We keep getting asked by rehab clinics for a powered exoskeleton that walks a patient's hips and knees through a normal step on a treadmill. Therapists do it by hand now and tire quickly. We'd build about 40 a year, each to order for one clinic. It's premium equipment, so safety and fit come before cost. Our own shop mills, turns and prints. Outside we can get castings, mouldings, sheet and tube work, forgings, springs, coating, sewing and circuit boards.

Patients are 160 to 190 cm tall and up to 100 kg, in their own shoes. Hips are 36 to 41 cm across, waists 86 to 112 cm round, thighs 45 to 55 and calves 36 to 46. Leg lengths must set without tools. I want 95 degrees of hip flexion and 18 of extension, and the knee from nearly straight to 100, never more than 3 past straight. Hips and knees need 40 Nm continuous, 100 Nm peak and 140 degrees a second. The ankle should follow the step with the toes kept up in swing. Allow 1,000 N on one foot, and 135 Nm at the ankle when someone rolls onto the forefoot. Keep the machine to 30 kg, and under 900 mm wide at any setting, because of the handrails. It has to walk for two hours on a charge at about 100 W.

The patient hangs in the clinic's own harness; the machine hangs from the same hoist on two straps with 10 mm snap hooks. The therapist needs something to hold from behind. If power fails the joints must hold, and staff must be able to free them with the main batteries flat. A stop on the machine, and the treadmill's own, must both cut it. It's used indoors and wiped between patients, and the padding comes off for washing. IEC 60601-1 applies.

---

**What the patient asks of each joint**

One leg may carry 1,000 N. In stance the knee stays within 10 degrees of straight. With the longest links, 490 mm each, it then stands 490 × sin 5° = 43 mm off the load line, which asks 43 Nm. Rolling onto the forefoot puts 135 Nm on the ankle.

Body weight should go through the patient's own legs and the footplates to the floor. The frame then carries drive torque and its own weight.

**Four driven axes and two sprung ones**

A beam behind the pelvis carries electronics, batteries and handles. A leg hangs outside each of the patient's legs, with drives at hip and knee.

| Choice | Taken | Alternative | Why it loses |
|---|---|---|---|
| Hip and knee drive | Motor and 100:1 strain wave gear on the joint | Ball screw on a 50 mm crank | Over 129° of hip travel the lever falls to 50 × cos 64.5° = 21.5 mm; 110 Nm becomes 5.1 kN |
| | | Cables from the back, pulleys of 40 mm radius | 110 / 0.04 = 2.75 kN in cables that must cross the width, tilt and length settings |
| Ankle | Springs and an adjustable stop | A third drive in each leg | Its 110 Nm peak is below 135 Nm, and its bought parts add about 0.9 kg a leg |
| Leg length | Sliders with 10 mm steps | Sets of fixed links | 13 thigh and 16 shank lengths to stock |
| End of travel | Polyurethane ahead of steel | Steel alone | The gear would see about 350 Nm (below) |

**One drive for all four joints**

The motor gives 0.7 Nm, so 0.7 × 100 × 0.75 = 52 Nm at the joint. The gear is rated at 47 Nm, so the gear sets the limit; its peak is 110 Nm. At 3,000 rpm the joint turns at about 180 degrees a second.

A 60 × 76 × 8 mm crossed roller bearing carries the link and keeps side load off the gear. A power-off brake of 1 Nm on the motor holds about 100 Nm at the joint, against the 43 Nm of stance. The motor shaft is hollow. A rod through it brings the output angle to the driver board, which reads both motor and joint.

**Stopping a runaway rotor**

I estimate the rotor side at 0.95 kg m² seen at the joint. At 178 degrees a second (3.1 rad/s) that is ½ × 0.95 × 3.1² = 4.6 J. Against bare steel only the gear gives, at 13,000 Nm/rad or more: √(2 × 4.6 × 13,000) = 346 Nm.

A buffer 8.5 mm wide, at a mean radius of 53 mm, therefore meets the link 6 degrees (5.6 mm) before the steel. I expect about 110 Nm at full squeeze, to be tested on a press.

At the hip the buffers lie beyond the working range. At the knee they lie within it, so that steel still stops the joint 2 degrees past straight.

**Fitting the patient**

- **Length.** A 36 × 12 mm slider runs in each 54 mm wide sleeve. A sprung pin sets the length and a hand lever takes up the play. Thighs run from 370 to 490 mm and shanks from 340 to 490.
- **Hip width.** A 26.5 mm square bar slides on PTFE-faced pads at the beam's mouth and at its own inner end. The hip's 110 Nm twists it to 110,000 / (0.208 × 26.5³) = 28 MPa in the solid bar. Round a hole shear makes four times its size in tension, so an index hole sees 4 × 28 = 112 MPa, against a fatigue strength of about 160 for 7075; bending from the leg must still be added. Two M8 screws press out the play.
- **Side tilt.** Each leg tilts 3 degrees out or 4 in, set by jack screws.
- **Cuffs.** With the shortest thigh, its band sits 370 − 264 = 106 mm above the knee. If it alone reacts 110 Nm about the knee, it takes 1,040 N. Hence an 8 mm band, bolted through a bracket with four depth settings. Its side bends with 1,040 × 0.089 = 93 Nm, or 165 MPa across the nut holes; 5052 yields at about 193, so the band must be load-tested. Ratchet straps close the cuffs over a tongue.
- **Shoes.** A foot is about 0.152 × height, or 289 mm at 190 cm. I allow 15 mm more for a long foot and 25 for its shoe: 329 mm. The footplate reaches 244 mm ahead of the ankle and the heel cup 86 behind it, which takes 330. Ending 32 mm sooner, it would let shoes over 298 mm overhang. Those 32 mm cost 0.13 kg a foot. With the toes 30 degrees down early in swing they also hang 32 × sin 30° = 16 mm lower, so the controller's gait must lift the foot that much higher.

**An ankle that springs, then stops**

Two springs, 35 and 9 N/mm, press on the ankle arm 24 mm from the pin: 44 × 24² gives 0.44 Nm a degree. They are meant to hold the toes up in swing.

Stance load bypasses them. An M12 thrust screw meets the arm 50 mm from the pin, so 135 Nm is 2.7 kN. On its 7.2 mm flat that is 66 MPa. All 1,000 N on the front edge of the footplate would make 244 Nm, so 4.9 kN and 120 MPa; the screw is rated at 18 kN. The screw sets the toes-up limit between 0 and 15 degrees.

The hinge lies 122.5 mm outside the middle of the leg, so a 34 kg machine rolls it with 334 × 0.1225 = 41 Nm. Four acetal pads per ankle, spread fore and aft, take much of this off the bushes.

**Materials and processes at 40 a year**

Most pieces are needed 40 to 160 times a year and none more than 800, so dedicated moulds and press tools stay out. I share pieces instead: one leg sleeve serves four places, and flat links turn over for the other leg.

| Pieces | Material | Process and what it asks |
|---|---|---|
| Width slides, hip carriers, sleeves, sliders, ankle housings and arms | 7075-T6 | Milled; the sleeve has everything on one side for one set-up |
| Pelvic beam, keepers, handle blocks | 6061-T6 | Milled |
| Spine plate, footplates, ankle cheeks | 7075-T6 | Laser-cut flat; small holes and threads drilled in a jig, the spine plate's pad seats milled |
| Back plate, beam caps, clamps | 6061-T6 | Laser-cut; the caps' pad seats milled |
| Gear and motor housings, end caps | 6061-T6 | Turned; related seats in one chucking |
| Output flanges, rotor hubs | 7075-T6 | Turned |
| Motor shafts | Stainless 303 | Turned; non-magnetic round the output magnet |
| Stop blocks; buffers | 42CrMo4; polyurethane | Milled and hardened; cut from sheet |
| Cuff bands; handles | 5052; 6061 tube | Bent |
| Covers, guards, backpack, battery case | PA12 | Printed from powder, 2.5 to 3 mm walls, painted |
| Hoist lugs | Stainless 304 | Laser-cut |
| Cuffs, vest, straps; padding | Fabric; foam | Cut and sewn |

Motors, gears, bearings, brakes, packs, computer, buckles, plungers and connectors are bought.

**Power, cables and rescue**

Two packs in series hold 2 × 25.55 V × 5.7 Ah = 291 Wh. One eight-core cable runs from the backpack to each hip, and another from hip to knee. Glands clamp them at the covers, and spare length inside lets a cover lift off before unplugging.

The stop button opens two loops, one for the drive supply and one for the enable line, without which every brake drops. A socket puts the treadmill's stop in series.

For a rescue, a guarded switch connects a reserve battery straight to the four brakes: 0.6 Ah / 2 A = 18 minutes, of which I allow 15. No motor can run meanwhile.

**Assembly and service**

Beam, slides and spine plate come first, then electronics and backpack. Drives are built as units, then bolted on from the hip downward with stops, sleeves and sliders. Ankles, cables, covers, cuffs and vest follow. The battery lid is screwed from below. Pads peel off to reach the guard screws.

**Check against the brief**

The model doesn't yet have the changes called for below: it still has the heavy links and spine plate, open sound holes and a gait that straightens the knee to 1 degree.

| Target | Verdict |
|---|---|
| 30 kg | Missed: 8.3 + 2 × (3.3 + 4.5 + 3.1 + 1.9) = about 34 kg. Before release some 4 kg must come out, first from the milled links and the spine plate, whose strength and stiffness then have to be worked out again, or the buyer must accept the weight |
| Under 900 mm wide | Met: about 780 mm at the knee covers, slides out and legs tilted out |
| Height 160 to 190 cm, lengths without tools | Met: thigh and shank are each about 0.245 × height = 392 to 466 mm, inside both sliders' ranges |
| Hips 36 to 41 cm | Met: 320 to 460 mm between pads |
| Waist, thigh, calf | Laid out for 780–1,250, 400–620 and 320–520 mm; to be tested on people |
| Own shoes | Not shown: room for 330 mm against an estimated 329; the longest shoe is still to be measured, and the footplate lengthened if it overhangs |
| Hip 95 / 18 degrees | Met: 108 / 21 |
| Knee nearly straight to 100, at most 3 past | Met: free from 4 to 106, steel at 2 past straight |
| 40 / 100 Nm, 140 degrees a second | By rating only: 47 / 110 Nm and 178, or 178 × 42 / 51 = 147 on flat packs before sag under load; torques, speed and warming inside the covers to be tested |
| Toes up in swing | To be tested, with the footplate's clearance over the belt; about 3 degrees expected |
| 1,000 N on a foot, 135 Nm at the ankle | Sized for; to be tested |
| Two hours | Met with new packs: 291 / 100 = 2.9 h; they must be replaced before they fade to 200 / 291 = 69 per cent |
| Hold without power; release; both stops | Provided; to be tested, with the effort of turning a freed joint through its gear |
| Hoist hooks, therapist's hold | Met: two 13 mm eyes, where all 334 N on one makes 334 / (13 × 8) = 3 MPa; two rear handles |
| Padding off for washing | Met: hook-and-loop; straps are wiped in place |
| Wiped between patients | Not shown: the backpack's 3 mm sound holes need a membrane, which isn't in the model yet; finishes to be tried with disinfectant |
| IEC 60601-1 | To be tested; the hip cover's slot leaves a 25 mm finger gap at each stop |
| Cost | Not costed |

Weak spots, all still open:

- The buffers should absorb the rotor's 4.6 J: ½ × 110 × 0.105 = 5.8 J if their force rises evenly. A whole straight leg at full speed has about 42 J, so the drives must slow it first, and that software is still to be written. Before any patient is strapped in, driver and controller must each be proven, on a weighted dummy leg, to drop the brake while there is still travel enough to stop in.
- Holding the knee dead straight presses its buffer with an estimated 66 Nm, above the continuous rating. The model's gait still goes to 1 degree; it must keep the knee bent by 4 or more.
- With the longest links the knee drive alone carries 1,000 N only to about 26 degrees of bend, so standing up needs the hoist or the patient's help. The buyer must be asked whether that will do.
- The ankle bushes are heavily loaded at their edges on the stance stop, and their wear must be watched. The edge pressure has to be worked out against their 140 MPa moving and 250 at rest; above that they must be longer.

design.py (build123d, millimetres) builds the pieces and their assembly, and ends with product, the parts list, where each made piece names the folder of its shop programs. Its other words: bodies: what moves as one, the first standing still; joins: how the copies of a body hold; joints: a tree, each at 0 in the pose drawn; stops: copies that meet at the end of a range; couples: gears, screws, belts and cables; springs: their two ends; order: each copy with the way it comes from, and how far; show: about six seconds of the product at work; bends: pressed aside as the other moves; carries: the load of its use; yearly: how many are made in a year; spec: the ratings, loads, sizes and flows of such a product; drives: what moves each axis; tools: tool points with their payload; balances: it walks, flies, swims or balances; harnesses: wires and cables with their ends, holds and runs, cut to length. Part 1 of 4:

FILE: design.py
"""Powered hip and knee exoskeleton for gait training: pelvis with backpack and vest, two telescopic legs, four strain wave drives."""

import math
from collections import defaultdict
from functools import cache

from build123d import *


# ---- Pose. Side -1 is the wearer's left; the wearer faces +y.
SIDES = {-1: "left", 1: "right"}
LEAN, TOE_UP = 20, 7
HIP_POSE, KNEE_POSE = {-1: 14, 1: 61}, {-1: 1, 1: 72}

# ---- Axes. Angles of a link count from straight down toward the front.
THIGH, SHANK, ANKLE_HEIGHT = 440, 440, 100
THIGH_RANGE, SHANK_RANGE, WIDTH_TRAVEL = (370, 490), (340, 490), (-30, 40)
HIP_SWING, KNEE_SWING, ANKLE_SWING = (-21, 108), (-112, 2), (-25, 15)
TILT_OUT, TILT_IN = 3, 4
HIP_X, KNEE_X, ANKLE_X, LEG_X = 224, 210, 222, 128  # inner faces of thigh, shank and ankle; middle of the wearer's leg
RATIO, RATED_NM, PEAK_NM, SPEED = 100, 47, 110, 178

# ---- Fits and standard sizes
PITCH = {3: 0.5, 4: 0.7, 5: 0.8, 6: 1, 8: 1.25, 10: 1.5, 12: 1.75}
TAP_DRILL = {3: 2.5, 4: 3.3, 5: 4.2, 6: 5, 8: 6.8, 10: 8.5, 12: 10.2}
CLEAR = {3: 3.4, 4: 4.5, 5: 5.5, 6: 6.6, 8: 9}
CAP_HEAD = {3: 5.5, 4: 7, 5: 8.5, 6: 10, 8: 13}  # ISO 4762
BUTTON_HEAD = {3: 5.7, 4: 7.6, 5: 9.5, 6: 10.5, 8: 14}  # ISO 7380
KEY = {3: 2, 4: 2.5, 5: 3, 6: 4, 8: 5}
LEAD, PILOT_PLAY, SLIDE_PLAY, PRESS, BOND = 0.5, 0.04, 0.2, 0.04, 0.02
GEAR_PLAY = 0.01  # H6/h5 on the pilots that centre the strain wave set
WALL, PACK_WALL, PLATE, SHEET, WEB, FOAM, TONGUE_T = 2.5, 3, 5, 3, 2, 10, 5
INSERT_LENGTH = {3: 5, 4: 6}

# ---- Drive module: z runs outward from the inner face of the moving link
HUB_T, SPIGOT_D, SPIGOT_Z = 10, 30, 6
ROLLER_ID, ROLLER_OD, ROLLER_Z = 60, 76, (16, 24)  # crossed roller bearing RA6008
NIP = 0.15  # both seats are this much shallower than the bearing, so that the screws clamp its rings
SEAL_ID, SEAL_OD, SEAL_Z = 65, 72, (11, 15)
HOUSING_D, HOUSING_BORE, FLANGE_D, MOTOR_HOUSING_D = 96, 70, 120, 98
RING_R, RING_Z = 62, (26, 38)
SPLIT_Z, MOTOR_FLANGE_Z, WEB_Z = 42, 46.5, (48.6, 51)
GEAR_D, CUP_D, CUP_WALL, GEAR_BORE, GEAR_BOSS_D = 85, 63.5, 0.5, 24, 40  # strain wave set, size 25
GEAR_Z, GEAR_BOSS_Z, SPLINE_Z, WAVE_Z = (27, 44), 29, 37, 37.7
CLAMP_RING_D, CLAMP_RING_T = (41, 66), 2.5
SHAFT_FLANGE_D, SHAFT_FLANGE_Z, SHAFT_BORE, SHAFT_END, SHAFT_FLATS = 37, 48, 8, 87.5, 11
FRONT_BEARING, FRONT_BEARING_Z = (15, 24, 5), 49  # 6802
REAR_BEARING, REAR_BEARING_Z = (12, 21, 5), 65  # 6801
FRONT_SHOULDER_D, FRONT_BOSS_D, REAR_BOSS_D, HUB_BORE, HUB_PRESS = 17.5, 30, 27, 14, 0.05
STATOR_D, STATOR_BORE, STATOR_Z, WINDING_D, WINDING = 85, 53, (55, 66), (56, 80), 3
ROTOR_D, ROTOR_BORE, ROTOR_Z = 52, 42, (56.5, 65.5)
CAP_Z, CAP_PILOT_Z, CAP_BORE, LEAD_R, LEAD_HOLE = (71, 74), 69.5, 16, 35, 10
BRAKE_D, BRAKE_T, BRAKE_SCREW_SEAT = 56, 11, 7
DISC_D, DISC_T, DISC_SEAT = 30, 1.5, 10.5
POLE_PAIRS, POLE_PAIR_L, TRACK_SPACING = 32, 2.56, 3.6  # master track of the iC-MU, and the nonius track inside it
ROD_D, ROD_STEM, MAGNET, MAGNET_Z, MAGNET_POCKET = 5, 7, (5, 2.5), 84.5, (5.1, 2)
DRIVER_SIZE, DRIVER_Z, BOARD_T = 74, 89, 1.6
# bolt circles: radius, count, first angle
LINK_BOLTS, DOWELS, CLAMP_BOLTS, CUP_BOLTS = (24, 6, 0), (21, 2, 30), (26.5, 6, 30), (16, 12, 15)
RETAINER_BOLTS, SPLINE_BOLTS, WAVE_BOLTS = (43, 6, 15), (39.5, 12, 0), (15, 4, 45)
MOUNT_BOLTS, HOUSING_BOLTS, CAP_BOLTS, BRAKE_BOLTS, GUARD_BOLTS = (54, 6, 30), (54, 3, 0), (45.75, 4, 45), (24, 3, 90), (26, 2, 90)
HIP_CLOCK, KNEE_CLOCK = 13.5, 5  # the module's bolts fall between those of the stop blocks
STOP_R, STOP_RIM, STOP_LEAD, STOP_BOLT_R, STOP_BOLT_ANGLE, STOP_H, STOP_SEAT = 49, 61.5, 63, 55, 8, 25, 20
BUFFER_GIVE, BUFFER_W, BUFFER_T, BUFFER_ROUND = 6, 8.5, 20, 2  # the link meets a buffer this many degrees before the steel
BUFFER_ROOT, BUFFER_ROOT_D, BUFFER_BOND, BUFFER_ROOM, BUFFER_MOUTH = (54, 21), 11, 0.05, 0.5, 17.3  # root: radius and angle; mouth: the angle at which its seat opens
# The hip's buffers give beyond its swing. The knee's give within it, so that steel still guards the patient's knee against overextension.
HIP_STOPS, KNEE_STOPS = (HIP_SWING[0] - BUFFER_GIVE, HIP_SWING[1] + BUFFER_GIVE), KNEE_SWING

# ---- Joint covers and guards
COVER_TOP, SWING_Z, COVER_SCREW_R, BOSS_W = 104.5, 25.3, 66.5, 14
FINGER_GAP = 25  # IEC 60601-1
HIP_COVER_R, HIP_COVER_RIM, HIP_COVER_ROUND = (71, 68), -10, 14
HIP_BLOCK_HALF, HIP_BLOCK_TOP, HIP_BLOCK_Z, HIP_BLOCK_CORNER, HIP_NOTCH = 66, 88, 44, 16, (-48, 34)
KNEE_COVER = [(45, -72, 35), (76, 5, 70), (42, 88, 24)]
KNEE_COVER_DRAFT, KNEE_COVER_ROUND = 3, 12
CABLE_D, GLAND_D, GLAND_Z, GLAND_THREAD, GLAND_L = 7, 12, 58, 8, 15
GLAND_BOSS, GLAND_WALL, GLAND_RECESS = 25, 4.5, 19
HIP_INLET, HIP_OUTLET, KNEE_INLET = (73, -95), (73, 120), (74, 112.3)  # radius and angle of each gland's seat
HIP_GUARD, KNEE_GUARD = (69, 24, 11), (46, 10, 7)  # radius, height, depth of the rim
GUARD_SEAT, DRUM_R, DRUM_TOP, DRUM_GAP = 3, 66.8, 24.5, 0.5  # the drums that shut the stops in

# ---- Telescopic links
SLEEVE_L, SLEEVE_W, HUB_R, SLEEVE_STEP = 280, 54, 34, STOP_R
SLIDER_W, SLIDER_T, SLIDER_Z = 36, 12, 18
THIGH_SLIDER_L, SHANK_SLIDER_L, THIGH_STOP, SHANK_STOP = 290, 286, 265, 249
KEEPER_Z = SLIDER_Z + (SLIDER_T + SLIDE_PLAY) / 2
THIGH_KEEPER_TOP, SHANK_KEEPER_TOP, KEEPER_X, KEEPER_ROWS = 90, 82, 22.5, (-100, -160, -220, -270)
PLUNGER_Y, LEVER_AT, INDEX_PITCH, INDEX_D, PIN_D, PIN_LIFT, STOP_SLOT = -260, (11, -240), 10, 6.1, 6, 7, 8.7
KEEPER_BOSS = (17, (-272, -232), 10)  # half width, ends, thickness
TICK_DEPTH = 0.6
LEG_PLUNGER, BEAM_PLUNGER = (10, 3, 21, 10, 0), (9, 12, 31, 20, 5)  # thread length, body height, knob diameter, knob height, lobes
CLIP_REACH, CLIP_T = 11, 1

# ---- Cuffs: half width, half depth, corner radius, height, middle below the joint, middle of the band
CUFFS = {"Thigh": (77, 84, 66, 120, 242, 264), "Shin": (63, 70, 52, 128, 193, 181)}  # far enough from the knee to clear at its stop with the shortest thigh
CUFF_GAP, STRAP_W, STRAP_SPACING, CUFF_SCREW_Z = 12, 25, 56, 22
# The flaps of a cuff overlap or part over its tongue: thighs of 400 to 620 round, calves of 320 to 520.
LADDER_W, LADDER_T, LADDER_PITCH, LADDER_TOOTH, LADDER_HOLES, LADDER_END, LADDER_WRAP = 22, 3, 4, 1.2, 9, -24, {"Thigh": 33, "Shin": 50}
TAIL_WAY, STRAP_LOOP_Y = 8, 5  # each cuff stands off its band, and a loop leads the straps' tails into that passage
EDGING_W, EDGING_WRAP, CUFF_RIBS, CUFF_RIB_Z = 6, 70, (12, 36), (15, 51)
BUCKLE_BASE, BUCKLE_HALF, PAWL_X = 3, 16, 14
STRAP_PLATE, STRAP_CLAMP, STRAP_BOLT = (26, 18), (38, 14), 7
CUFF_CLAMP = (24, 64)  # under the liner
BAND_H, BAND_T, BAND_START, BAND_WING, BAND_BEND = 70, 8, -33, 26, 12  # a patient who rises sits in the thigh bands
BRACKET_T, BRACKET_H, BRACKET_X, BRACKET_STEPS = 8, 56, (-72, 20), (-61, -52, -43, -34)
BRACKET_BOLT_X, BRACKET_ROWS, BAND_BOLT, CLINCH_D = 10, (10, 22), (BRACKET_STEPS[1], 14), 8.7

# ---- Ankle: z runs outward from the inner face of the shank slider
ANKLE_R, ANKLE_CORNER, ANKLE_POCKET_Z, ANKLE_PIN = 46, (31, 46, 8), (18, 39), (12, 32)
ANKLE_STOP, ANKLE_STOP_R, ANKLE_TOP = 50, 36, sum(ANKLE_CORNER[1:])
ANKLE_BOLTS = [(-37.5, -17), (37.5, -17), (0, 24), (-6.5, 46), (6.5, 46)]
ARM_Z, ARM_HEAD_T, ARM_T, ARM_W, ARM_STEP, ARM_HUB_R, ARM_DROP = sum(ANKLE_POCKET_Z) / 2, 18.8, 10, 50, 54, 10.5, 20
BALL_D, BALL_AT, BUSH_D = 18, (24, -8.5), 14
THRUST_D, THRUST_STEM, THRUST_PLAY, THRUST_AT = 12, (5, 7), 0.15, [(-18, -20), (17, -35)]  # a pad behind the pin and one ahead of it, on both faces of the arm
THRUST_T = (ANKLE_POCKET_Z[1] - ANKLE_POCKET_Z[0] - ARM_HEAD_T - THRUST_PLAY) / 2
# rear and front: outside diameter, wire, active coils, free and fitted length; together 0.44 Nm a degree
ANKLE_SPRINGS = {"Lift spring": (20, 3.2, 6.5, 50.5, 46.5), "Return spring": (16, 2.2, 10, 58.5, 45)}
SEAT_T, SEAT_STEM, GUIDE_STEM, SPRING_CHANNEL, SPRING_ROOF, ADJUSTER_L = 2, 4, 28, 21, 47, 12
# The stance screw sets the toes-up limit, and carries a patient who rolls onto his forefoot: 135 Nm are 2.7 kN on its flat.
STANCE_RANGE, STANCE_NM, STANCE_R = (0, ANKLE_SWING[1]), 135, 50
STANCE_SCREW, STANCE_BALL, STANCE_FLAT, STANCE_LOCK = (12, 30), 8.5, 2.25, (6, 10)  # the flat is measured from the middle of the ball
NOSE_R, NOSE_L, NOSE_LOCK, NOSE_COVER, HORN_ROOT = 61, 25, 18, (46, 14, 17.5), 32.5  # the housing's nose holds that screw
ANKLE_COVER_Z, ANKLE_COVER_GAP, ANKLE_COVER_ROUND, ANKLE_SCREW_R = (-3, 50), 1.5, 7, 48

# ---- Foot: x outward from the middle of the shoe, y forward from the ankle
FOOT_T, MIDSOLE_T, SOLE_T, SOLE_HALF, SOLE_OUTER, HEEL_Y, TOE_Y = 8, 12, 5, 66, 72, -98, 244  # room for shoes of 330
FOOT_EDGE = ANKLE_X + ARM_Z - ARM_T / 2 - LEG_X
FOOT_BRACKET, FOOT_BOLT_HEEL, FOOT_BOLT_Y, ARM_BOLT = (26, 82, 24), 18, (-32, 0, 32), (16, 13)
ARM_BOLT_HOLE = 8.2  # a close fit, so that the stance load doesn't shift the foot on the arm
HEEL_CUP_R, HEEL_CUP_Y, HEEL_CUP_H, HEEL_BOLTS = 52, (-90, 4), 52, [(-28, -14), (28, -14), (0, -66)]
FOOT_STRAPS = {"Instep": (48, 92, 38), "Toe": (135, 58, 25)}  # place, height, width
STRAP_HALF, STRAP_LEAN, STRAP_BOLT_X = 52, 4, 63
FLANK_H, FLANK_LEAN, FOOT_LADDER_END, FOOT_LADDER_THREAD = 46, 40, 40, 10  # the buckle's flank of each binding

# ---- Pelvis: x right, y forward, z up from the middle of the hip axis
BEAM_HALF, BEAM_H, BEAM_Y, BEAM_Z, BEAM_FRONT, BEAM_BEVEL = 177, 46, -133, 112, 25, 7
CHANNEL, WEAR_PAD, PAD_CORNER = 28, (36, 25, 1), 4.5  # each bar runs on four PTFE-faced pads at its tail and four at the beam's mouth
PAD_SEAT, PAD_BOND, WIDTH_PLAY, PAD_RELIEF = 0.5, 0.1, 0.3, 4  # bond lines of 0.05 to 0.2 leave 0.4 to 0.1 of play
TAIL_PAD_X, SPINE_PAD_X, MOUTH_PAD_X = 53, 70, 156  # the rear tail pad stays on the spine plate, so that no pad crosses a joint
BAR, BAR_FLUTE = CHANNEL - WIDTH_PLAY - 2 * (WEAR_PAD[2] + PAD_BOND - PAD_SEAT), ((142, 219), 6, 1.5)  # flute: ends, width, depth
BEAM_CAP_X, BEAM_CAP_T, BEAM_CAP_BOLTS, BEAM_BOLT_Z, SPINE_BOLT_X = 96, 10, (106, 166), 18.5, (25, 72)
TILT_X = HIP_X + sum(RING_Z) / 2
BLOCK_X, BLOCK_HALF, BAR_END, LUG = (-29, 33), 22, 32, (18, 52, 16)
WIDTH_PIN_X, WIDTH_STOP_X, WIDTH_LOCK = 131, 77, (128, 7)
PIVOT_D, PIVOT_L, PIVOT_HEAD = 16, 30, (24, 11)  # ISO 7379
LOCK_R, LOCK_SLOT_W, WASHER_T = 37, 13.4, 4
TILT_PIN_D, TILT_PIN_SEAT, JACK_Y = 13, 11, 6.5  # two jack screws hold the pin between them
PIVOT_CAP_R, PIVOT_CAP_BOLTS, PIVOT_KEEPERS = 16, [(23, 0), (-19, 14), (-19, -14)], (8, 2, 135)
HANGER_T, HANGER_W, HANGER_Z = 34, 26, (54, 132)
HANDLE_D, HANDLE_WALL, HANDLE_X, HANDLE_Y, HANDLE_Z, HANDLE_TOP, HANDLE_BEND = 22, 2, 221, -124, 222, 420, 60
GRIP_D, GRIP_L = 30, 128
HANDLE_BLOCK_X, HANDLE_BLOCK, HANDLE_PIN_X, HANDLE_PIN_D, HANDLE_BOLT_Z = 55, (44, 48), 12, 5.2, 17

# ---- Backpack
SPINE_Y = BEAM_Y - CHANNEL / 2
SPINE_BACK = SPINE_Y - PLATE
PACK_HALF, PACK_TOP, PACK_CORNER, PACK_Y, CREASE_Z, SKIRT_Z = 94, 434, 14, -172, 160, 12
PACK_BOLTS = [(x, z) for x in (-80, 80) for z in (227, 287, 380)]
SKIRT = [(PACK_Y, CREASE_Z), (-252, 54, 14), (-238, SKIRT_Z, 8)]
SKIRT_BOLTS = [(x, z) for x in (-84, 84) for z in (28, 146)]
HUMP_HALF, HUMP_FOOT, HUMP_ROUND, HUMP_BLEND = 62, 66, 10, 8
HUMP = [(-243, 0, 20), (-248, 230, 2500), (-234, PACK_TOP - 1, 42)]
SOCKET_AT, SOCKET_D, SOCKET_FLANGE, SOCKET_BOLT, SOCKET_PAD, PLUG_L = (-176, 68), 17, 28, 10.5, 7, 62  # M17 flange socket
SOCKET_PLATE_D, SOCKET_PLATE_BOLTS = 46, (18.5, 4, 0)
PANEL_D, CHARGE_AT, STOP_AT, POWER_AT, PENDANT_AT, RELEASE_AT = 16, (-216, 42), (-196, 335), (-196, 290), (-214, 250), (-198, 392)
RESERVE, RESERVE_AT, RESERVE_BOLT, RESERVE_LEAD = (58, 52, 16), (-8, -229, 356), 35, -18  # the reserve battery lies in a cradle in the cover
SOUND_HOLES = [(y, z + up) for y in (-184, -189, -194) for z in (226, 307) for up in (0, 5, 10)]  # beside the buzzers
TRAY_HALF, TRAY_Z, TRAY_Y, TRAY_CORNER = 111, -74, -200, 12
LID_HALF, LID_BOLT_X, LID_TONGUE, TRAY_LEAD = 106, 100, (5.3, 15, 6), 1.5  # tongue: half width, length, half height
LID = [(TRAY_Y, 6), (-236, 6, 6), (-240, -38, 30), (-231, -68, 6), (TRAY_Y, -68)]
CELL_PACK, CELL_PACK_X, CELL_PACK_Z, CELL_PACK_Y = (92, 68, 54), 48, -31, -159
BATTERY_LEAD = (25, -185)  # where the leads leave a pack
TRAY_BOLTS = [(x, z) for x in (-70, 70) for z in (-48, -14)]
LUG_X, HOIST_LUG, HOIST_LUG_T, LUG_BOLT_Z = 50, (26, 386, 458, 13), 8, (396, 416)
RESISTOR, RESISTOR_Z, RESISTOR_BOLT = (100, 30, 13), 46, 45  # the spine plate is its heat sink
BOARD_CORNER = 4
SPACER_H = 8
# width, height, middle, bolt spacing across and up
BOARDS = {"Power board": (110, 128, 189, 100, 118), "Controller board": (80, 60, 296, 70, 50), "Computer": (85, 56, 362, 76, 46)}

# ---- Plugs of the boards: places, and nets from pin 1 on
DRIVER_PLUGS = {"J1": (0, -30), "J2": (0, 30), "J3": (31.8, 0), "J4": (-33.6, 0), "J5": (-32.4, -15)}
DRIVER_PEGS = [(x, y) for x in (-2.35, 2.35) for y in (-31.7, 31.7)] + [(32.2, 0)]  # Micro-Fit 3.0
POWER_PLUGS = {"J1": (-9.5, -55), "J8": (9.5, -55), "J2": (-32, -51), "J3": (32, -51), "J4": (12, 56), "J9": (30, 56), "J5": (44, 30), "J6": (47, -8), "J7": (-18, 55), "J10": (-45, 2),
               "J11": (-36, 50), "J12": (-10, 34)}
FUSES = {"F1": (7, -44), "F4": (-35, -31), "F5": (29, -31)}  # each holder has a peg in its middle
CONTROLLER_PLUGS = {"J1": (-18, -22), "J2": (-18, 22)}
BUS = ["VBUS", "VBUS", "CANH", "ENABLE", "GND", "GND", "CANL", "RESCUE"]
PHASES, HALL = ["U", "V", "W"], ["+3V3", "GND", "HALL_A", "HALL_B", "HALL_C", "NTC"]
CONTROL, SERIAL = ["+5V", "GND", "CANH", "CANL", "DRIVE_ON", "ARM", "CLAMP", "VSENSE", "RESERVE_TAP"], ["+5V", "GND", "TX", "RX"]
STOP_LOOPS, PENDANT_LOOPS = ["STOP_A", "STOP_B", "ARMED", "READY"], ["STOP_B", "STOP_C", "READY", "ENABLE"]
RESERVE_POLES, RELEASE_POLES = ["RESERVE", "GND"], ["FLOAT", "RESERVE", "RESCUE"]

# ---- Back support and vest
BACK_Y, BACK_T = BEAM_Y + BEAM_FRONT, 4
BACK_PLATE = [(82, 70, 25), (82, 212, 20), (108, 256, 20), (108, 428, 25)]
LATTICE_X, LATTICE_Z, LATTICE_PITCH, LATTICE_ROWS, LATTICE_HOLE = 90, 272, 18, 5, 6
POST_D, POST_AT, LUMBAR_X = 14, (22, 412), 22
SACRAL_Z, SACRAL_SHIM, SACRAL_SHIMS = (-20, 68), (150, 80), 3  # the shims set the sacrum 107 to 137 behind the hip axis
VEST, VEST_Z, VEST_ROWS = (178, 118, 93), (72, 258), (95, 145, 195)
VEST_Y = BACK_Y + BACK_T + VEST[1]
VEST_CLAMP = (154, 24, 4)  # under the liner
VEST_RIBS, RIB_ANGLE, VEST_LOOP_Z = range(9, 90, 18), 10, (212, 250, 280)
SHOULDER_X, SHOULDER_W, SHOULDER_T, SHOULDER_Z, SHOULDER_BUCKLE, CHEST_Z = 85, 50, 4, (375, 530, 266), (72.5, 320), 380
SNAP_TURN, SNAP_HALF, SNAP_H, SNAP_BAR = 19, 39, 10, 5  # from the middle of a snap buckle to the turn of its webbing, and to its end; its height; its bar


# ---- Sketch and feature helpers

def polar(r, angle):
    return (r * math.cos(math.radians(angle)), r * math.sin(math.radians(angle)))


def hang(r, angle, aside=0):
    """A point at r along a link that hangs at this angle, and aside toward its front."""
    (x, y), (u, v) = polar(r, angle - 90), polar(aside, angle)
    return (x + u, y + v)


def circle_of(bolts, turn=0):
    r, count, first = bolts
    return [polar(r, first + turn + 360 * k / count) for k in range(count)]


def grid(xs, ys):
    return [(x, y) for x in xs for y in ys]


def both(*values):
    return [way * v for v in values for way in (-1, 1)]


def symmetric(half):
    return [*half, *((-p[0], *p[1:]) for p in reversed(half))]


def level(z):
    return Plane.XY.offset(z)


def across(x):
    return Plane.YZ.offset(x)


def upright(y):
    """The x-z plane at y; its normal points to the rear."""
    return Plane.XZ.offset(-y)


def corner(before, at, after):
    """Start, middle and end of the arc that rounds a corner (x, y, radius), and the angle that it turns through."""
    p, r = Vector(at[:2]), at[2] if len(at) > 2 else 0
    a, b = (p - Vector(before[:2])).normalized(), (Vector(after[:2]) - p).normalized()
    turn = math.atan2(a.cross(b).Z, a.dot(b))
    if not r:
        return p, p, p, math.degrees(turn)
    reach = r * math.tan(abs(turn) / 2)
    return p - a * reach, p + (b - a).normalized() * (r / math.cos(turn / 2) - r), p + b * reach, math.degrees(turn)


def closed(arcs):
    """The face inside a chain of arcs or points that straight lines connect."""
    with BuildSketch() as sketch:
        with BuildLine():
            for (start, middle, end), following in zip(arcs, arcs[1:] + arcs[:1]):
                if (end - start).length > 1e-6:
                    ThreePointArc(start, middle, end)
                if (following[0] - end).length > 1e-6:
                    Line(end, following[0])
        make_face()
    return sketch.sketch


def outline(points):
    """A polygon; a third number rounds that corner."""
    return closed([corner(points[k - 1], p, points[(k + 1) % len(points)])[:3] for k, p in enumerate(points)])


def wrap(circles):
    """The outline of a band laid anticlockwise round circles (x, y, radius); a negative radius is a hollow."""
    normals = [math.atan2(b[1] - a[1], b[0] - a[0]) - math.acos((a[2] - b[2]) / math.dist(a[:2], b[:2])) for a, b in zip(circles, circles[1:] + circles[:1])]
    arcs = []
    for k, (x, y, r) in enumerate(circles):
        sweep = (normals[k] - normals[k - 1]) % math.copysign(math.tau, r)
        arcs.append([Vector(x + r * math.cos(t), y + r * math.sin(t)) for t in (normals[k - 1] + sweep * f for f in (0, 0.5, 1))])
    return closed(arcs)


def panel(x0, x1, y0, y1, r=0):
    return outline([(x0, y0, r), (x1, y0, r), (x1, y1, r), (x0, y1, r)])


def shifted(path, by):
    """An open path of corners (x, y, radius), moved to its left."""
    ways = [(Vector(b[:2]) - Vector(a[:2])).normalized() for a, b in zip(path, path[1:])]
    out = []
    for p, a, b in zip(path, ways[:1] + ways, ways + ways[-1:]):
        q = Vector(p[:2]) + Vector(-a.Y - b.Y, a.X + b.X) * (by / (1 + a.dot(b)))
        out.append((q.X, q.Y, p[2] - by * math.copysign(1, a.cross(b).Z) if any(p[2:]) else 0))
    return out


def chamfered(profile):
    """A half section of corners (diameter, z, chamfer) as plain points (radius, z)."""
    plain_corners, out = [Vector(p[0] / 2, p[1]) for p in profile], []
    for k, (p, given) in enumerate(zip(plain_corners, profile)):
        neighbours = (plain_corners[k - 1], plain_corners[(k + 1) % len(profile)])
        out += [p + (q - p).normalized() * given[2] for q in neighbours] if len(given) > 2 else [p]
    return [(p.X, p.Y) for p in out]


def spin(profile, mode=Mode.ADD):
    revolve(Plane.XZ * outline(chamfered(profile)), Axis.Z, mode=mode)


def pad(plane, sketch, amount, mode=Mode.ADD):
    extrude(plane * sketch, amount, dir=plane.z_dir, mode=mode)


def pocket(plane, sketch, amount):
    pad(plane, sketch, amount, Mode.SUBTRACT)


def discs(points, d):
    with BuildSketch() as sketch:
        with Locations(*points):
            Circle(d / 2)
    return sketch.sketch


def slot(a, b, width):
    return wrap([(*a, width / 2), (*b, width / 2)])


def turned(profile):
    with BuildPart() as part:
        spin(profile)
    return part.part


def tube(bore, d, z0, z1, edge=0):
    return turned([(x, z, edge) if edge else (x, z) for x, z in ((bore, z0), (d, z0), (d, z1), (bore, z1))])


def plain(d, depth):
    return tube(0, d, -depth, 0)


def drill_point(d, depth):
    return [(d, -depth), (0, -depth - d / 2 / math.tan(math.radians(70)))]


def blind(d, depth):
    return turned([(0, 0), (d, 0), (d, -depth), (d - 0.2, -depth), *drill_point(d - 0.2, depth + 1)])


def tapped(m, depth):
    return turned([(0, 0), (m, 0), (m, -depth), (TAP_DRILL[m], -depth), *drill_point(TAP_DRILL[m], depth + 3 * PITCH[m])])


def sunk(m, depth):
    """Clearance hole with the countersink of ISO 10642."""
    return turned([(0, 0), (2.24 * m, 0), (CLEAR[m], (CLEAR[m] - 2.24 * m) / 2), (CLEAR[m], -depth), (0, -depth)])


def stepped(wide, step, d, depth):
    return turned([(0, 0), (wide, 0), (wide, -step), (d, -step), (d, -depth), (0, -depth)])


def bore_with_leads(d, depth):
    return turned([(0, 0), (d + 2 * LEAD, 0), (d, -LEAD), (d, LEAD - depth), (d + 2 * LEAD, -depth), (0, -depth)])


def holes(plane, points, cutter, back=False):
    """Sinks the cutter into the plane at each point, against its normal, or along it from the back."""
    with Locations(*(plane.location * Pos(*p) * Rot(180 * back, 0, 0) for p in points)):
        add(cutter, mode=Mode.SUBTRACT)


def mirrored(piece):
    with BuildPart() as part:
        add(piece)
        mirror(about=Plane.YZ, mode=Mode.REPLACE)
    return part.part


def strip(path, thickness, width):
    """A band bent along its middle line, standing on edge about z = 0."""
    with BuildPart() as part:
        pad(level(-width / 2), outline(shifted(path, -thickness / 2) + shifted(path, thickness / 2)[::-1]), width)
    return part.part


def flat_piece(sketch, thickness):
    with BuildPart() as part:
        pad(level(0), sketch, thickness)
    return part.part


# ---- Drive module. Half sections: diameter, z, chamfer.

FRONT_BEARING_TOP, ROD_END = FRONT_BEARING_Z + FRONT_BEARING[2], MAGNET_Z + MAGNET_POCKET[1]
OUTPUT_FLANGE = [(ROD_D, SPIGOT_Z), (SPIGOT_D - PILOT_PLAY, SPIGOT_Z, LEAD), (SPIGOT_D - PILOT_PLAY, HUB_T), (SEAL_ID, HUB_T, LEAD), (SEAL_ID, ROLLER_Z[0], LEAD),
                 (ROLLER_ID, ROLLER_Z[0]), (ROLLER_ID, ROLLER_Z[1] - NIP, LEAD), (GEAR_BOSS_D, ROLLER_Z[1] - NIP), (GEAR_BOSS_D, GEAR_Z[0], LEAD),
                 (GEAR_BORE - GEAR_PLAY, GEAR_Z[0]), (GEAR_BORE - GEAR_PLAY, GEAR_BOSS_Z, LEAD), (ROD_D, GEAR_BOSS_Z)]
RETAINER = [(SEAL_OD, SEAL_Z[0], LEAD), (HOUSING_D - 0.5, SEAL_Z[0], 0.3), (HOUSING_D - 0.5, ROLLER_Z[0]), (HOUSING_BORE, ROLLER_Z[0]), (HOUSING_BORE, SEAL_Z[1]), (SEAL_OD, SEAL_Z[1])]
GEAR_HOUSING = [(ROLLER_OD, ROLLER_Z[0] + NIP, LEAD), (HOUSING_D - PILOT_PLAY, ROLLER_Z[0] + NIP, LEAD), (HOUSING_D - PILOT_PLAY, RING_Z[1]), (FLANGE_D, RING_Z[1], LEAD), (FLANGE_D, SPLIT_Z, LEAD),
                (GEAR_D, SPLIT_Z, LEAD), (GEAR_D, SPLINE_Z), (HOUSING_BORE, SPLINE_Z), (HOUSING_BORE, ROLLER_Z[1]), (ROLLER_OD, ROLLER_Z[1])]
MOTOR_HOUSING = [(GEAR_D, SPLIT_Z, LEAD), (FLANGE_D, SPLIT_Z, LEAD), (FLANGE_D, MOTOR_FLANGE_Z, LEAD), (MOTOR_HOUSING_D, MOTOR_FLANGE_Z), (MOTOR_HOUSING_D, CAP_Z[0], 0.3),
                 (STATOR_D, CAP_Z[0], 0.3), (STATOR_D, STATOR_Z[0]), (FRONT_BEARING[1] - 2.5, STATOR_Z[0]), (FRONT_BEARING[1] - 2.5, FRONT_BEARING_TOP),
                 (FRONT_BEARING[1] + BOND, FRONT_BEARING_TOP), (FRONT_BEARING[1] + BOND, WEB_Z[0], 0.3), (GEAR_D, WEB_Z[0])]
END_CAP = [(REAR_BEARING[1], REAR_BEARING_Z, 0.3), (REAR_BOSS_D, REAR_BEARING_Z, LEAD), (REAR_BOSS_D, CAP_PILOT_Z), (STATOR_D - GEAR_PLAY, CAP_PILOT_Z, 0.3), (STATOR_D - GEAR_PLAY, CAP_Z[0]),
           (MOTOR_HOUSING_D, CAP_Z[0]), (MOTOR_HOUSING_D, CAP_Z[1]), (CAP_BORE, CAP_Z[1]), (CAP_BORE, CAP_Z[0]), (REAR_BEARING[1], CAP_Z[0])]
MOTOR_SHAFT = [(SHAFT_BORE, WAVE_Z + 1.3), (GEAR_BORE - GEAR_PLAY, WAVE_Z + 1.3, LEAD), (GEAR_BORE - GEAR_PLAY, GEAR_Z[1]), (SHAFT_FLANGE_D, GEAR_Z[1], 0.3), (SHAFT_FLANGE_D, SHAFT_FLANGE_Z, 0.3),
               (FRONT_SHOULDER_D, SHAFT_FLANGE_Z), (FRONT_SHOULDER_D, FRONT_BEARING_Z), (FRONT_BEARING[0], FRONT_BEARING_Z), (FRONT_BEARING[0], FRONT_BEARING_TOP, 0.2), (HUB_BORE + HUB_PRESS, FRONT_BEARING_TOP),
               (HUB_BORE + HUB_PRESS, REAR_BEARING_Z, 0.3), (REAR_BEARING[0], REAR_BEARING_Z), (REAR_BEARING[0], SHAFT_END - DISC_T),
               (DISC_SEAT, SHAFT_END - DISC_T), (DISC_SEAT, SHAFT_END, 0.3), (SHAFT_BORE, SHAFT_END)]
ROTOR_HUB = [(HUB_BORE, FRONT_BEARING_TOP, 0.3), (FRONT_SHOULDER_D, FRONT_BEARING_TOP), (FRONT_SHOULDER_D, ROTOR_Z[0] - 1), (ROTOR_BORE + 3, ROTOR_Z[0] - 1), (ROTOR_BORE + 3, ROTOR_Z[0]),
             (ROTOR_BORE - 0.06, ROTOR_Z[0]), (ROTOR_BORE - 0.06, REAR_BEARING_Z - 1, LEAD), (HUB_BORE, REAR_BEARING_Z - 1, 0.3)]
SENSOR_ROD = [(0, GEAR_BOSS_Z - 12), (ROD_D + PRESS / 2, GEAR_BOSS_Z - 12, LEAD), (ROD_D + PRESS / 2, GEAR_BOSS_Z), (ROD_STEM, GEAR_BOSS_Z), (ROD_STEM, ROD_END), (0, ROD_END)]


@cache
def make_output_flange():
    with BuildPart() as part:
        spin(OUTPUT_FLANGE)
        holes(level(HUB_T), circle_of(LINK_BOLTS), plain(6, ROLLER_Z[1] - HUB_T), back=True)
        holes(level(HUB_T), circle_of(DOWELS), blind(5, 6), back=True)
        holes(level(ROLLER_Z[1] - NIP), circle_of(CLAMP_BOLTS), tapped(3, 6.5))
        holes(level(GEAR_Z[0]), circle_of(CUP_BOLTS), tapped(4, 9.5))
    return part.part


@cache
def make_bearing_retainer():
    with BuildPart() as part:
        spin(RETAINER)
        holes(level(SEAL_Z[0]), circle_of(RETAINER_BOLTS), sunk(3, ROLLER_Z[0] - SEAL_Z[0]), back=True)
    return part.part


@cache
def make_clamp_ring():
    with BuildPart() as part:
        add(tube(*CLAMP_RING_D, 0, CLAMP_RING_T))
        holes(level(CLAMP_RING_T), circle_of(CLAMP_BOLTS), sunk(3, CLAMP_RING_T))
    return part.part


@cache
def make_gear_housing():
    with BuildPart() as part:
        spin(GEAR_HOUSING)
        holes(level(ROLLER_Z[0] + NIP), circle_of(RETAINER_BOLTS), tapped(3, 6), back=True)
        holes(level(SPLINE_Z), circle_of(SPLINE_BOLTS), tapped(3, 8))
        holes(level(SPLIT_Z), circle_of(MOUNT_BOLTS), plain(CLEAR[5], SPLIT_Z - RING_Z[1]))
        holes(level(SPLIT_Z), circle_of(HOUSING_BOLTS), plain(3, SPLIT_Z - RING_Z[1]))
    return part.part


@cache
def make_motor_housing():
    with BuildPart() as part:
        spin(MOTOR_HOUSING)
        add(tube(FRONT_BOSS_D, WINDING_D[1] + 2, WEB_Z[1], STATOR_Z[0]), mode=Mode.SUBTRACT)  # room for the end windings
        holes(level(MOTOR_FLANGE_Z), circle_of(MOUNT_BOLTS), plain(CLEAR[5], MOTOR_FLANGE_Z - SPLIT_Z))
        holes(level(MOTOR_FLANGE_Z), circle_of(HOUSING_BOLTS), plain(CLEAR[3], MOTOR_FLANGE_Z - SPLIT_Z))
        holes(level(CAP_Z[0]), circle_of(CAP_BOLTS), tapped(3, 6))
    return part.part


@cache
def make_end_cap():
    with BuildPart() as part:
        spin(END_CAP)
        holes(level(CAP_Z[1]), circle_of(CAP_BOLTS), plain(CLEAR[3], CAP_Z[1] - CAP_Z[0]))
        holes(level(CAP_Z[1]), circle_of(BRAKE_BOLTS), plain(3, CAP_Z[1] - CAP_PILOT_Z))
        holes(level(CAP_Z[1]), grid(both(LEAD_R), [0]), plain(LEAD_HOLE, CAP_Z[1] - CAP_PILOT_Z))  # phase and Hall leads
    return part.part


@cache
def make_motor_shaft():
    with BuildPart() as part:
        spin(MOTOR_SHAFT)
        holes(level(SHAFT_FLANGE_Z), circle_of(WAVE_BOLTS), plain(3, SHAFT_FLANGE_Z - GEAR_Z[1]))
        for way in (-1, 1):  # flats for the brake's hub
            pocket(level(CAP_Z[1]), panel(way * SHAFT_FLATS / 2, way * SHAFT_FLATS, *both(SHAFT_FLATS)), SHAFT_END - CAP_Z[1])
    return part.part


@cache
def make_rotor_hub():
    return turned(ROTOR_HUB)


@cache
def make_sensor_rod():
    with BuildPart() as part:
        spin(SENSOR_ROD)
        holes(level(ROD_END), [(0, 0)], plain(*MAGNET_POCKET))
    return part.part


def stop_angles(swing):
    return [swing[0] - STOP_LEAD, swing[1] + STOP_LEAD]


def stop_bolts(angle=0):
    return [hang(STOP_BOLT_R, angle + a) for a in both(STOP_BOLT_ANGLE)]


@cache
def make_stop_block():
    """An arc whose ends lie flat on the edge of the moving link. Both have a seat for a buffer, so that it serves at either end of a swing."""
    with BuildSketch() as seat:
        Circle(STOP_R + BUFFER_W + BUFFER_ROOM)
        add(outline([(0, 0), hang(2 * RING_R, BUFFER_MOUTH), hang(2 * RING_R, STOP_LEAD)]), mode=Mode.INTERSECT)
        add(discs([hang(*BUFFER_ROOT)], BUFFER_ROOT_D + 2 * BUFFER_BOND))
        mirror(about=Plane.YZ)
    with BuildPart() as part:
        add(tube(2 * STOP_R, 2 * STOP_RIM, 0, STOP_H))
        apex = (0, -SLEEVE_W / 2 / math.sin(math.radians(STOP_LEAD)))
        pad(level(0), outline([apex, *symmetric([hang(2 * RING_R, STOP_LEAD, -SLEEVE_W / 2)])]), STOP_H, Mode.INTERSECT)
        pocket(level(0), seat.sketch, BUFFER_T)
        holes(level(0), stop_bolts(), stepped(9, STOP_H - STOP_SEAT, CLEAR[5], STOP_H), back=True)
    return part.part


@cache
def make_stop_buffer():
    """Polyurethane, 93 Shore A. Its nose lies flat on the edge of the link; its round root is caught between the block's wall and the gear housing."""
    nose = [hang(r, STOP_LEAD + BUFFER_GIVE, -SLEEVE_W / 2) for r in (0, 2 * RING_R)]
    with BuildPart() as part:
        with BuildSketch() as shape:
            Circle(STOP_R + BUFFER_W)
            Circle(STOP_R, mode=Mode.SUBTRACT)
            add(outline([nose[0], hang(2 * RING_R, 0), nose[1]]), mode=Mode.INTERSECT)
            add(outline([(0, 0), hang(2 * RING_R, BUFFER_ROOT[1]), nose[1]]), mode=Mode.INTERSECT)
            add(discs([hang(*BUFFER_ROOT)], BUFFER_ROOT_D))
            fillet(shape.vertices().sort_by(Axis.X)[-2:], BUFFER_ROUND)
        extrude(amount=BUFFER_T)
    return part.part


def bare_board(width, height, bolts, corner_r, pegs=()):
    with BuildPart() as part:
        pad(level(0), panel(*both(width / 2, height / 2), corner_r), BOARD_T)
        holes(level(BOARD_T), bolts, plain(3.2, BOARD_T))
        if pegs:
            holes(level(BOARD_T), pegs, plain(2.6, BOARD_T))
    return part.part


def board_bolts(name, z=0):
    return [(x, z + y) for x, y in grid(both(BOARDS[name][3] / 2), both(BOARDS[name][4] / 2))]


@cache
def make_driver_board():
    return bare_board(DRIVER_SIZE, DRIVER_SIZE, circle_of(CAP_BOLTS) + DRIVER_PEGS, BOARD_CORNER)


@cache
def make_power_board():
    return bare_board(*BOARDS["Power board"][:2], board_bolts("Power board"), BOARD_CORNER, FUSES.values())


@cache
def make_controller_board():
    return bare_board(*BOARDS["Controller board"][:2], board_bolts("Controller board"), BOARD_CORNER)


# ---- Links. x forward, y up, origin on the joint; flat links turn over for the other leg.

def drive_seat(swing, clock):
    """The pilot bore of a fixed link, with the threads for module, stop blocks and cover."""
    top = level(SLIDER_T / 2)
    holes(top, [(0, 0)], bore_with_leads(HOUSING_D, SLIDER_T))
    holes(top, circle_of(MOUNT_BOLTS, clock) + [p for a in stop_angles(swing) for p in stop_bolts(a)], plain(5, SLIDER_T))
    for way in (-1, 1):
        holes(across(way * RING_R), [(0, 0)], tapped(4, 9), back=way < 0)


def ticks(lengths):
    """Where the sleeve's end stands on the slider at each setting."""
    return [length - SLEEVE_L for length in range(lengths[0], lengths[1] + 1, INDEX_PITCH)]


def slider_bar(head, length, lengths, stop):
    """A head with its bar, index holes, the thread of the stop screw and a scale on both edges."""
    with BuildSketch() as shape:
        add(head)
        add(outline(symmetric([(SLIDER_W / 2, 0), (SLIDER_W / 2, length, 4)])))
        fillet([v for v in shape.vertices() if abs(abs(v.X) - SLIDER_W / 2) < 1e-3 and v.Y < RING_R], 6.5)
    pad(level(-SLIDER_T / 2), shape.sketch, SLIDER_T)
    holes(level(SLIDER_T / 2), [(0, y + SLEEVE_L + PLUNGER_Y) for y in ticks(lengths)], plain(INDEX_D, SLIDER_T))
    holes(level(SLIDER_T / 2), [(0, stop)], plain(5, SLIDER_T))
    with BuildSketch() as marks:
        with Locations(*grid(both(SLIDER_W / 2), ticks(lengths))):
            RegularPolygon(TICK_DEPTH, 4)
    pocket(level(-SLIDER_T / 2), marks.sketch, SLIDER_T)


@cache
def make_hip_carrier():
    rear, (low, high) = BEAM_Y + BLOCK_HALF, HANGER_Z
    front = rear + HANGER_W
    with BuildPart() as part:
        pad(level(-HANGER_T / 2), wrap([(0, 0, RING_R), (front + 10, 102, -10), (front - 6, high - 6, 6), (rear + 3, high - 3, 3), (rear + 6, low + 6, 6), (-79, 24, -20)]), HANGER_T)
        for way in (-1, 1):
            pocket(level(way * SLIDER_T / 2), panel(front, 2 * RING_R, *both(2 * high)), way * HANGER_T)
        drive_seat(HIP_STOPS, HIP_CLOCK)
        holes(across(rear), [(BEAM_Z, 0)], plain(12, HANGER_W), back=True)
        for cutter in (tapped(8, 25), plain(TILT_PIN_D, TILT_PIN_SEAT)):
            holes(across(rear), [(BEAM_Z - LOCK_R, 0)], cutter, back=True)
    return part.part


def bracket_bolts(y=0, rows=BRACKET_ROWS):
    return grid(both(BRACKET_BOLT_X), [y + row for row in rows])


KEEPER_BOLTS = grid(both(KEEPER_X), KEEPER_ROWS)


@cache
def make_leg_sleeve():
    """The upper half of a thigh or shank: a hub for the drive's output and a channel for the slider."""
    floor = KEEPER_Z - SLIDER_T - SLIDE_PLAY
    with BuildPart() as part:
        with BuildSketch() as shape:
            Circle(HUB_R)
            add(outline(symmetric([(SLEEVE_W / 2, -SLEEVE_L, 3), (SLEEVE_W / 2, 0)])))
            fillet(shape.vertices().filter_by_position(Axis.Y, -HUB_R, -1), 15)
        extrude(amount=KEEPER_Z)
        pocket(level(HUB_T), discs([(0, 0)], 2 * SLEEVE_STEP), KEEPER_Z)  # round, so that the walls cover the buffers' noses
        pocket(level(floor), panel(*both((SLIDER_W + SLIDE_PLAY) / 2), -SLEEVE_L, 0), KEEPER_Z)
        holes(level(HUB_T), [(0, 0)], bore_with_leads(SPIGOT_D, HUB_T))
        for bolts, d in ((LINK_BOLTS, CLEAR[6]), (DOWELS, 5.1), (GUARD_BOLTS, 4)):
            holes(level(HUB_T), circle_of(bolts), plain(d, HUB_T))
        holes(level(floor), [p for cuff in CUFFS.values() for p in bracket_bolts(-cuff[5])], plain(5, floor))
        holes(level(KEEPER_Z), KEEPER_BOLTS, tapped(4, 9))
    return part.part


@cache
def make_thigh_slider():
    with BuildPart() as part:
        slider_bar(discs([(0, 0)], 2 * RING_R), THIGH_SLIDER_L, THIGH_RANGE, THIGH_STOP)
        drive_seat(KNEE_STOPS, KNEE_CLOCK)
    return part.part


def ankle_outline(more=0, lower=0, bulges=()):
    x, y, r = ANKLE_CORNER
    return wrap([(u, v, radius + more) for u, v, radius in ((0, 0, ANKLE_R), *bulges, (x, y - lower, r), (-x, y - lower, r))])


STANCE_SWIVEL = (STANCE_RANGE[1] - STANCE_RANGE[0]) / 2


def on_nose(r, aside):
    """The stance screw stands square to the arm's flank in the middle of its range."""
    return hang(r, ANKLE_STOP - STANCE_SWIVEL, aside)


def stance_line(aside, side=1):
    """A place on the axis of the stance screw; z points away from the arm."""
    (x, y), (u, v) = on_nose(STANCE_R, aside), on_nose(0, 1)
    return Plane((side * x, y, ARM_Z), (0, 0, side), (side * u, v, 0))


@cache
def make_shank_slider():
    with BuildPart() as part:
        slider_bar(ankle_outline(lower=3), SHANK_SLIDER_L, SHANK_RANGE, SHANK_STOP)
        holes(level(SLIDER_T / 2), ANKLE_BOLTS, plain(5, SLIDER_T))
        holes(level(SLIDER_T / 2), [(0, 0)], plain(INDEX_D, SLIDER_T))  # the ankle pin stands on its rim, and is driven out through it
    return part.part

def keeper(top, lengths, stop):
    """Closes a sleeve's channel; its slot ends the slider's travel."""
    half, ends, thickness = KEEPER_BOSS
    with BuildPart() as part:
        pad(level(0), panel(*both(SLEEVE_W / 2), -SLEEVE_L, -top, 3), PLATE)
        pad(level(0), panel(*both(half), *ends, 4), thickness)
        pocket(level(0), slot(*((0, stop - length) for length in lengths), STOP_SLOT), thickness)
        holes(level(PLATE), KEEPER_BOLTS, plain(CLEAR[4], PLATE))
        holes(level(thickness), [(0, PLUNGER_Y)], plain(10, thickness))
        holes(level(thickness), [LEVER_AT], plain(6, thickness))  # the lever bears beside the index holes
    return part.part


@cache
def make_thigh_keeper():
    return keeper(THIGH_KEEPER_TOP, THIGH_RANGE, THIGH_STOP)


@cache
def make_shank_keeper():
    return keeper(SHANK_KEEPER_TOP, SHANK_RANGE, SHANK_STOP)


# ---- Joint covers, drawn for the right leg

def rounded_prism(sketch, z0, z1, edge, draft=0):
    with BuildPart() as part:
        extrude(level(z0) * sketch, z1 - z0, dir=(0, 0, 1), taper=draft)
        fillet(part.edges().group_by(Axis.Z)[-1], edge)
    return part.part


def radial(r, angle, z):
    """A place on a cover's wall, its z pointing outward."""
    return Plane((*hang(r, angle), z), (0, 0, 1), (*hang(1, angle), 0))


def cover_room(room, seat_r, z):
    """The hollow of a cover, less two bosses that reach in to the link's rim."""
    with BuildSketch() as bosses:
        Rectangle(4 * seat_r, BOSS_W)
        Circle(seat_r + 0.05, mode=Mode.SUBTRACT)
    with BuildPart() as part:
        add(room)
        pocket(level(z - BOSS_W / 2), bosses.sketch, BOSS_W)
    return part.part


def cover_screw_holes(seat_r, z, head, recess=10):
    for way in (-1, 1):
        holes(across(way * (seat_r + recess)), [(0, z)], stepped(BUTTON_HEAD[head] + 0.8, recess, CLEAR[head], recess + 6), back=way < 0)


def drive_cover_seats(glands):
    """The screw recesses, and for each cable gland a boss with a flat for its nut inside."""
    cover_screw_holes(COVER_SCREW_R, sum(RING_Z) / 2, 4)
    for r, angle in glands:
        seat = radial(r, angle, GLAND_Z)
        pad(seat, discs([(0, 0)], GLAND_BOSS), -GLAND_THREAD - 1)
        holes(seat, [(0, 0)], stepped(GLAND_D + 0.3, GLAND_WALL, GLAND_RECESS, GLAND_THREAD + 2))


def hip_skin(wall):
    """A barrel with a block on top."""
    with BuildPart() as part:
        low, high = (r - wall for r in HIP_COVER_R)
        revolve(Plane.XZ * outline([(0, HIP_COVER_RIM), (low, HIP_COVER_RIM), (high, COVER_TOP - wall, HIP_COVER_ROUND - wall), (0, COVER_TOP - wall)]), Axis.Z)
        block = outline(symmetric([(HIP_BLOCK_HALF - wall, 0), (HIP_BLOCK_HALF - wall, HIP_BLOCK_TOP - wall, HIP_BLOCK_CORNER - wall)]))
        add(rounded_prism(block, HIP_COVER_RIM, HIP_BLOCK_Z - wall, 5 - wall))
    return part.part


@cache
def make_hip_cover_right():
    with BuildPart() as part:
        add(hip_skin(0))
        add(cover_room(hip_skin(WALL), RING_R, sum(RING_Z) / 2), mode=Mode.SUBTRACT)
        pocket(level(HIP_COVER_RIM), panel(-2 * RING_R, HIP_NOTCH[0], HIP_NOTCH[1], 2 * RING_R), RING_Z[1] + 0.5 - HIP_COVER_RIM)  # the carrier's neck
        half, far, (rear, front) = SLEEVE_W / 2 + FINGER_GAP, 2 * RING_R, HIP_STOPS  # the thigh's slot ends a finger's gap beyond each stop
        sweep = [hang(0, rear, -half), hang(far, rear, -half), hang(2 * far, (rear + front) / 2), hang(far, front, half), hang(0, front, half)]
        pocket(level(HIP_COVER_RIM), outline(sweep), SWING_Z - HIP_COVER_RIM)
        drive_cover_seats([HIP_INLET, HIP_OUTLET])
    return part.part


@cache
def make_hip_cover_left():
    return mirrored(make_hip_cover_right())


def knee_skin(wall):
    """A shield with rounded corners that narrows outward."""
    corners = symmetric(KNEE_COVER)
    inset = shifted([corners[-1][:2], *corners, corners[0][:2]], wall)[1:-1]
    return rounded_prism(outline(inset), SWING_Z + wall, COVER_TOP - wall, KNEE_COVER_ROUND - wall, KNEE_COVER_DRAFT)


@cache
def make_knee_cover_right():
    with BuildPart() as part:
        add(knee_skin(0))
        add(cover_room(knee_skin(WALL), RING_R, sum(RING_Z) / 2), mode=Mode.SUBTRACT)
        pocket(level(SWING_Z), discs([(0, 0)], 2 * RING_R + 1), WALL)  # its floor closes round the ring; the shank swings beneath it
        pocket(level(SWING_Z), outline(symmetric([(SLIDER_W / 2 + 10, RING_R - 8), (SLIDER_W / 2 + 0.5, RING_R + 4), (SLIDER_W / 2 + 0.5, 2 * RING_R)])), RING_Z[1] + 0.5 - SWING_Z)  # the slider
        drive_cover_seats([KNEE_INLET])
    return part.part


@cache
def make_knee_cover_left():
    return mirrored(make_knee_cover_right())


@cache
def make_ankle_cover_right():
    (rim, top), nose = ANKLE_COVER_Z, [(*on_nose(*NOSE_COVER[:2]), NOSE_COVER[2])]
    with BuildPart() as part:
        add(rounded_prism(ankle_outline(ANKLE_COVER_GAP + WALL, bulges=nose), rim, top, ANKLE_COVER_ROUND))
        add(cover_room(rounded_prism(ankle_outline(ANKLE_COVER_GAP, bulges=nose), rim, top - WALL, ANKLE_COVER_ROUND - WALL), ANKLE_R, ARM_Z), mode=Mode.SUBTRACT)
        pocket(level(rim), panel(*both(SLIDER_W / 2 + 3), 0, 2 * ANKLE_R), SLIDER_T + 0.5 - rim)  # the slider
        pocket(level(rim), outline([(0, 0), *symmetric([hang(3 * ANKLE_R, ANKLE_STOP + 2)])]), ANKLE_POCKET_Z[1] - rim)  # the arm's swing
        cover_screw_holes(ANKLE_SCREW_R, ARM_Z, 4, recess=14)
        holes(upright(ANKLE_TOP), grid(both(BALL_AT[0]), [ARM_Z]), plain(CLEAR[8], 10))  # the adjusters go in through these
        holes(stance_line(NOSE_L), [(0, 0)], plain(STANCE_SCREW[0] + 1.5, NOSE_L), back=True)
    return part.part


@cache
def make_ankle_cover_left():
    return mirrored(make_ankle_cover_right())


def guard(height, outside, inside):
    """A dish that carries a pad over the bolts of a hub. Its drum turns with the link and shuts the stop blocks in."""
    with BuildSketch() as hollow:
        Circle(HUB_R - WALL)
        for x, y in circle_of(GUARD_BOLTS):
            add(slot((x, y), (2 * x, 2 * y), 13), mode=Mode.SUBTRACT)
        fillet([v for v in hollow.vertices() if abs(v.Y) > GUARD_BOLTS[0] + 1], 1.5)
    with BuildPart() as part:
        spin([(0, -height), *outside, (2 * DRUM_R, DRUM_TOP, LEAD), (2 * (DRUM_R - WALL), DRUM_TOP, LEAD), *inside, (2 * HUB_R, WALL - height), (2 * HUB_R, 0), (0, 0)])
        pocket(level(0), hollow.sketch, WALL - height)
        pocket(level(-DRUM_GAP), panel(*both(SLEEVE_W / 2 + DRUM_GAP), -2 * DRUM_R, -SLEEVE_STEP), DRUM_TOP + DRUM_GAP)  # the sleeve
        holes(level(-height), circle_of(GUARD_BOLTS), stepped(8.4, height - GUARD_SEAT, CLEAR[4], height), back=True)
    return part.part


@cache
def make_hip_guard():
    r, height, rim = HIP_GUARD
    return guard(height, [(2 * r, -height, 1), (2 * r, rim - height), (2 * DRUM_R, rim - height)], [(2 * (DRUM_R - WALL), WALL - height)])


@cache
def make_knee_guard():
    r, height, rim = KNEE_GUARD
    return guard(height, [(2 * r, -height), (2 * DRUM_R, rim - height)], [(2 * (DRUM_R - WALL), rim + 2 - height), (2 * r - 1, WALL - height)])


@cache
def make_hip_pad():
    return flat_piece(discs([(0, 0)], 2 * HIP_GUARD[0] - 2), FOAM)


@cache
def make_knee_pad():
    return flat_piece(discs([(0, 0)], 2 * KNEE_GUARD[0] - 2), FOAM)


# ---- Cuffs. x outward, y forward, origin in the middle of the wearer's leg. Each strip: middle line, thickness, width.

def ring_path(half_x, half_y, r, inset):
    """A ring that is open at the front."""
    x, y, r = half_x - inset, half_y - inset, r - inset
    return [(-CUFF_GAP / 2, y), (-x, y, r), (-x, -y, r), (x, -y, r), (x, y, r), (CUFF_GAP / 2, y)]


def cuff_corner(limb):
    """Each front corner of a cuff has a flat for a strap plate: its distance from the middle, and the radius beside it."""
    half_x, half_y, r = CUFFS[limb][:3]
    beside = r - STRAP_PLATE[0] / math.sqrt(2)
    return (half_x + half_y - 2 * r) / math.sqrt(2) + beside + STRAP_PLATE[0] / 2, beside


def over_flat(limb, at_side, at_flat, at_front, r):
    """Two bends that lead from a cuff's right side over the flat to its front, at these heights above the cloth."""
    x, y, diagonal = CUFFS[limb][0] + at_side, CUFFS[limb][1] + at_front, (cuff_corner(limb)[0] + at_flat) * math.sqrt(2)
    return [(x, diagonal - x, r), (diagonal - y, y, r)]


def leftward(path):
    return [(-x, *rest) for x, *rest in reversed(path)]


def cuff_path(limb, inset):
    x, y, r = (size - inset for size in CUFFS[limb][:3])
    half = [(x, -y, r), *over_flat(limb, -inset, -inset, -inset, cuff_corner(limb)[1] - inset), (CUFF_GAP / 2, y)]
    return leftward(half) + half


def tongue_path(limb):
    inset = WEB + FOAM + TONGUE_T / 2
    return symmetric([(CUFFS[limb][0] - inset, -10), *cuff_path(limb, inset)[-3:-1]])


def cuff_strap_path(limb):
    """Webbing that is box-stitched over a flat, and spreads the pull of its screws into the cuff; origin on the flat."""
    angle, r = 20, cuff_corner(limb)[1] + WEB / 2
    reach = r * math.tan(math.radians(angle / 2))
    x, (dx, dy) = STRAP_PLATE[0] / 2 + reach, polar(reach + 2, -angle)
    return symmetric([(x + dx, WEB / 2 + dy), (x, WEB / 2, r)])


def cuff_flat(limb, way):
    """Buckles are on the right flap (1) and ladder straps on the left (-1), on either leg; x runs toward the strap's tail."""
    half_x, half_y = CUFFS[limb][:2]
    return Rot(0, 0, -45 * way) * Pos(way * (half_x - half_y) / math.sqrt(2), cuff_corner(limb)[0]) * Rot(-90, 0, 0)


def from_rear_corner(sizes, lift, angle):
    """The start of a strip that lies on the right rear corner of a cuff or the vest over this angle, and runs forward."""
    x, y, r = (size + lift for size in sizes[:3])
    reach = r * math.tan(math.radians(angle / 2))
    dx, dy = hang(reach + 2, -angle)
    return [(x + dx, r - y - reach + dy), (x, r - y - reach, r)]


def cuff_ladder_path(limb):
    """The spare holes of its root let it out by 98; its tail can run 50 further back on the thigh and 42 on the shin."""
    low, r = LADDER_T / 2 + 0.1, 14
    root, tail = (over_flat(limb, low, lift, low, r) for lift in (WEB + LADDER_T / 2, WEB + BUCKLE_BASE + LADDER_T / 2))
    return [(CUFFS[limb][0] + low, LADDER_END), *tail, *leftward(from_rear_corner(CUFFS[limb], low, LADDER_WRAP[limb]) + root)][::-1]


def strap_loop_path():
    """Webbing that bridges both ladder straps of a cuff, and is sewn down above, between and below them."""
    row, half, low, high = STRAP_SPACING / 2, LADDER_W / 2 + 2, WEB / 2, WEB / 2 + LADDER_T + 0.4
    return symmetric([(row + half + 10, low), (row + half + 4, low, 3), (row + half, high, 3), (row - half, high, 3), (row - half - 4, low, 3)])
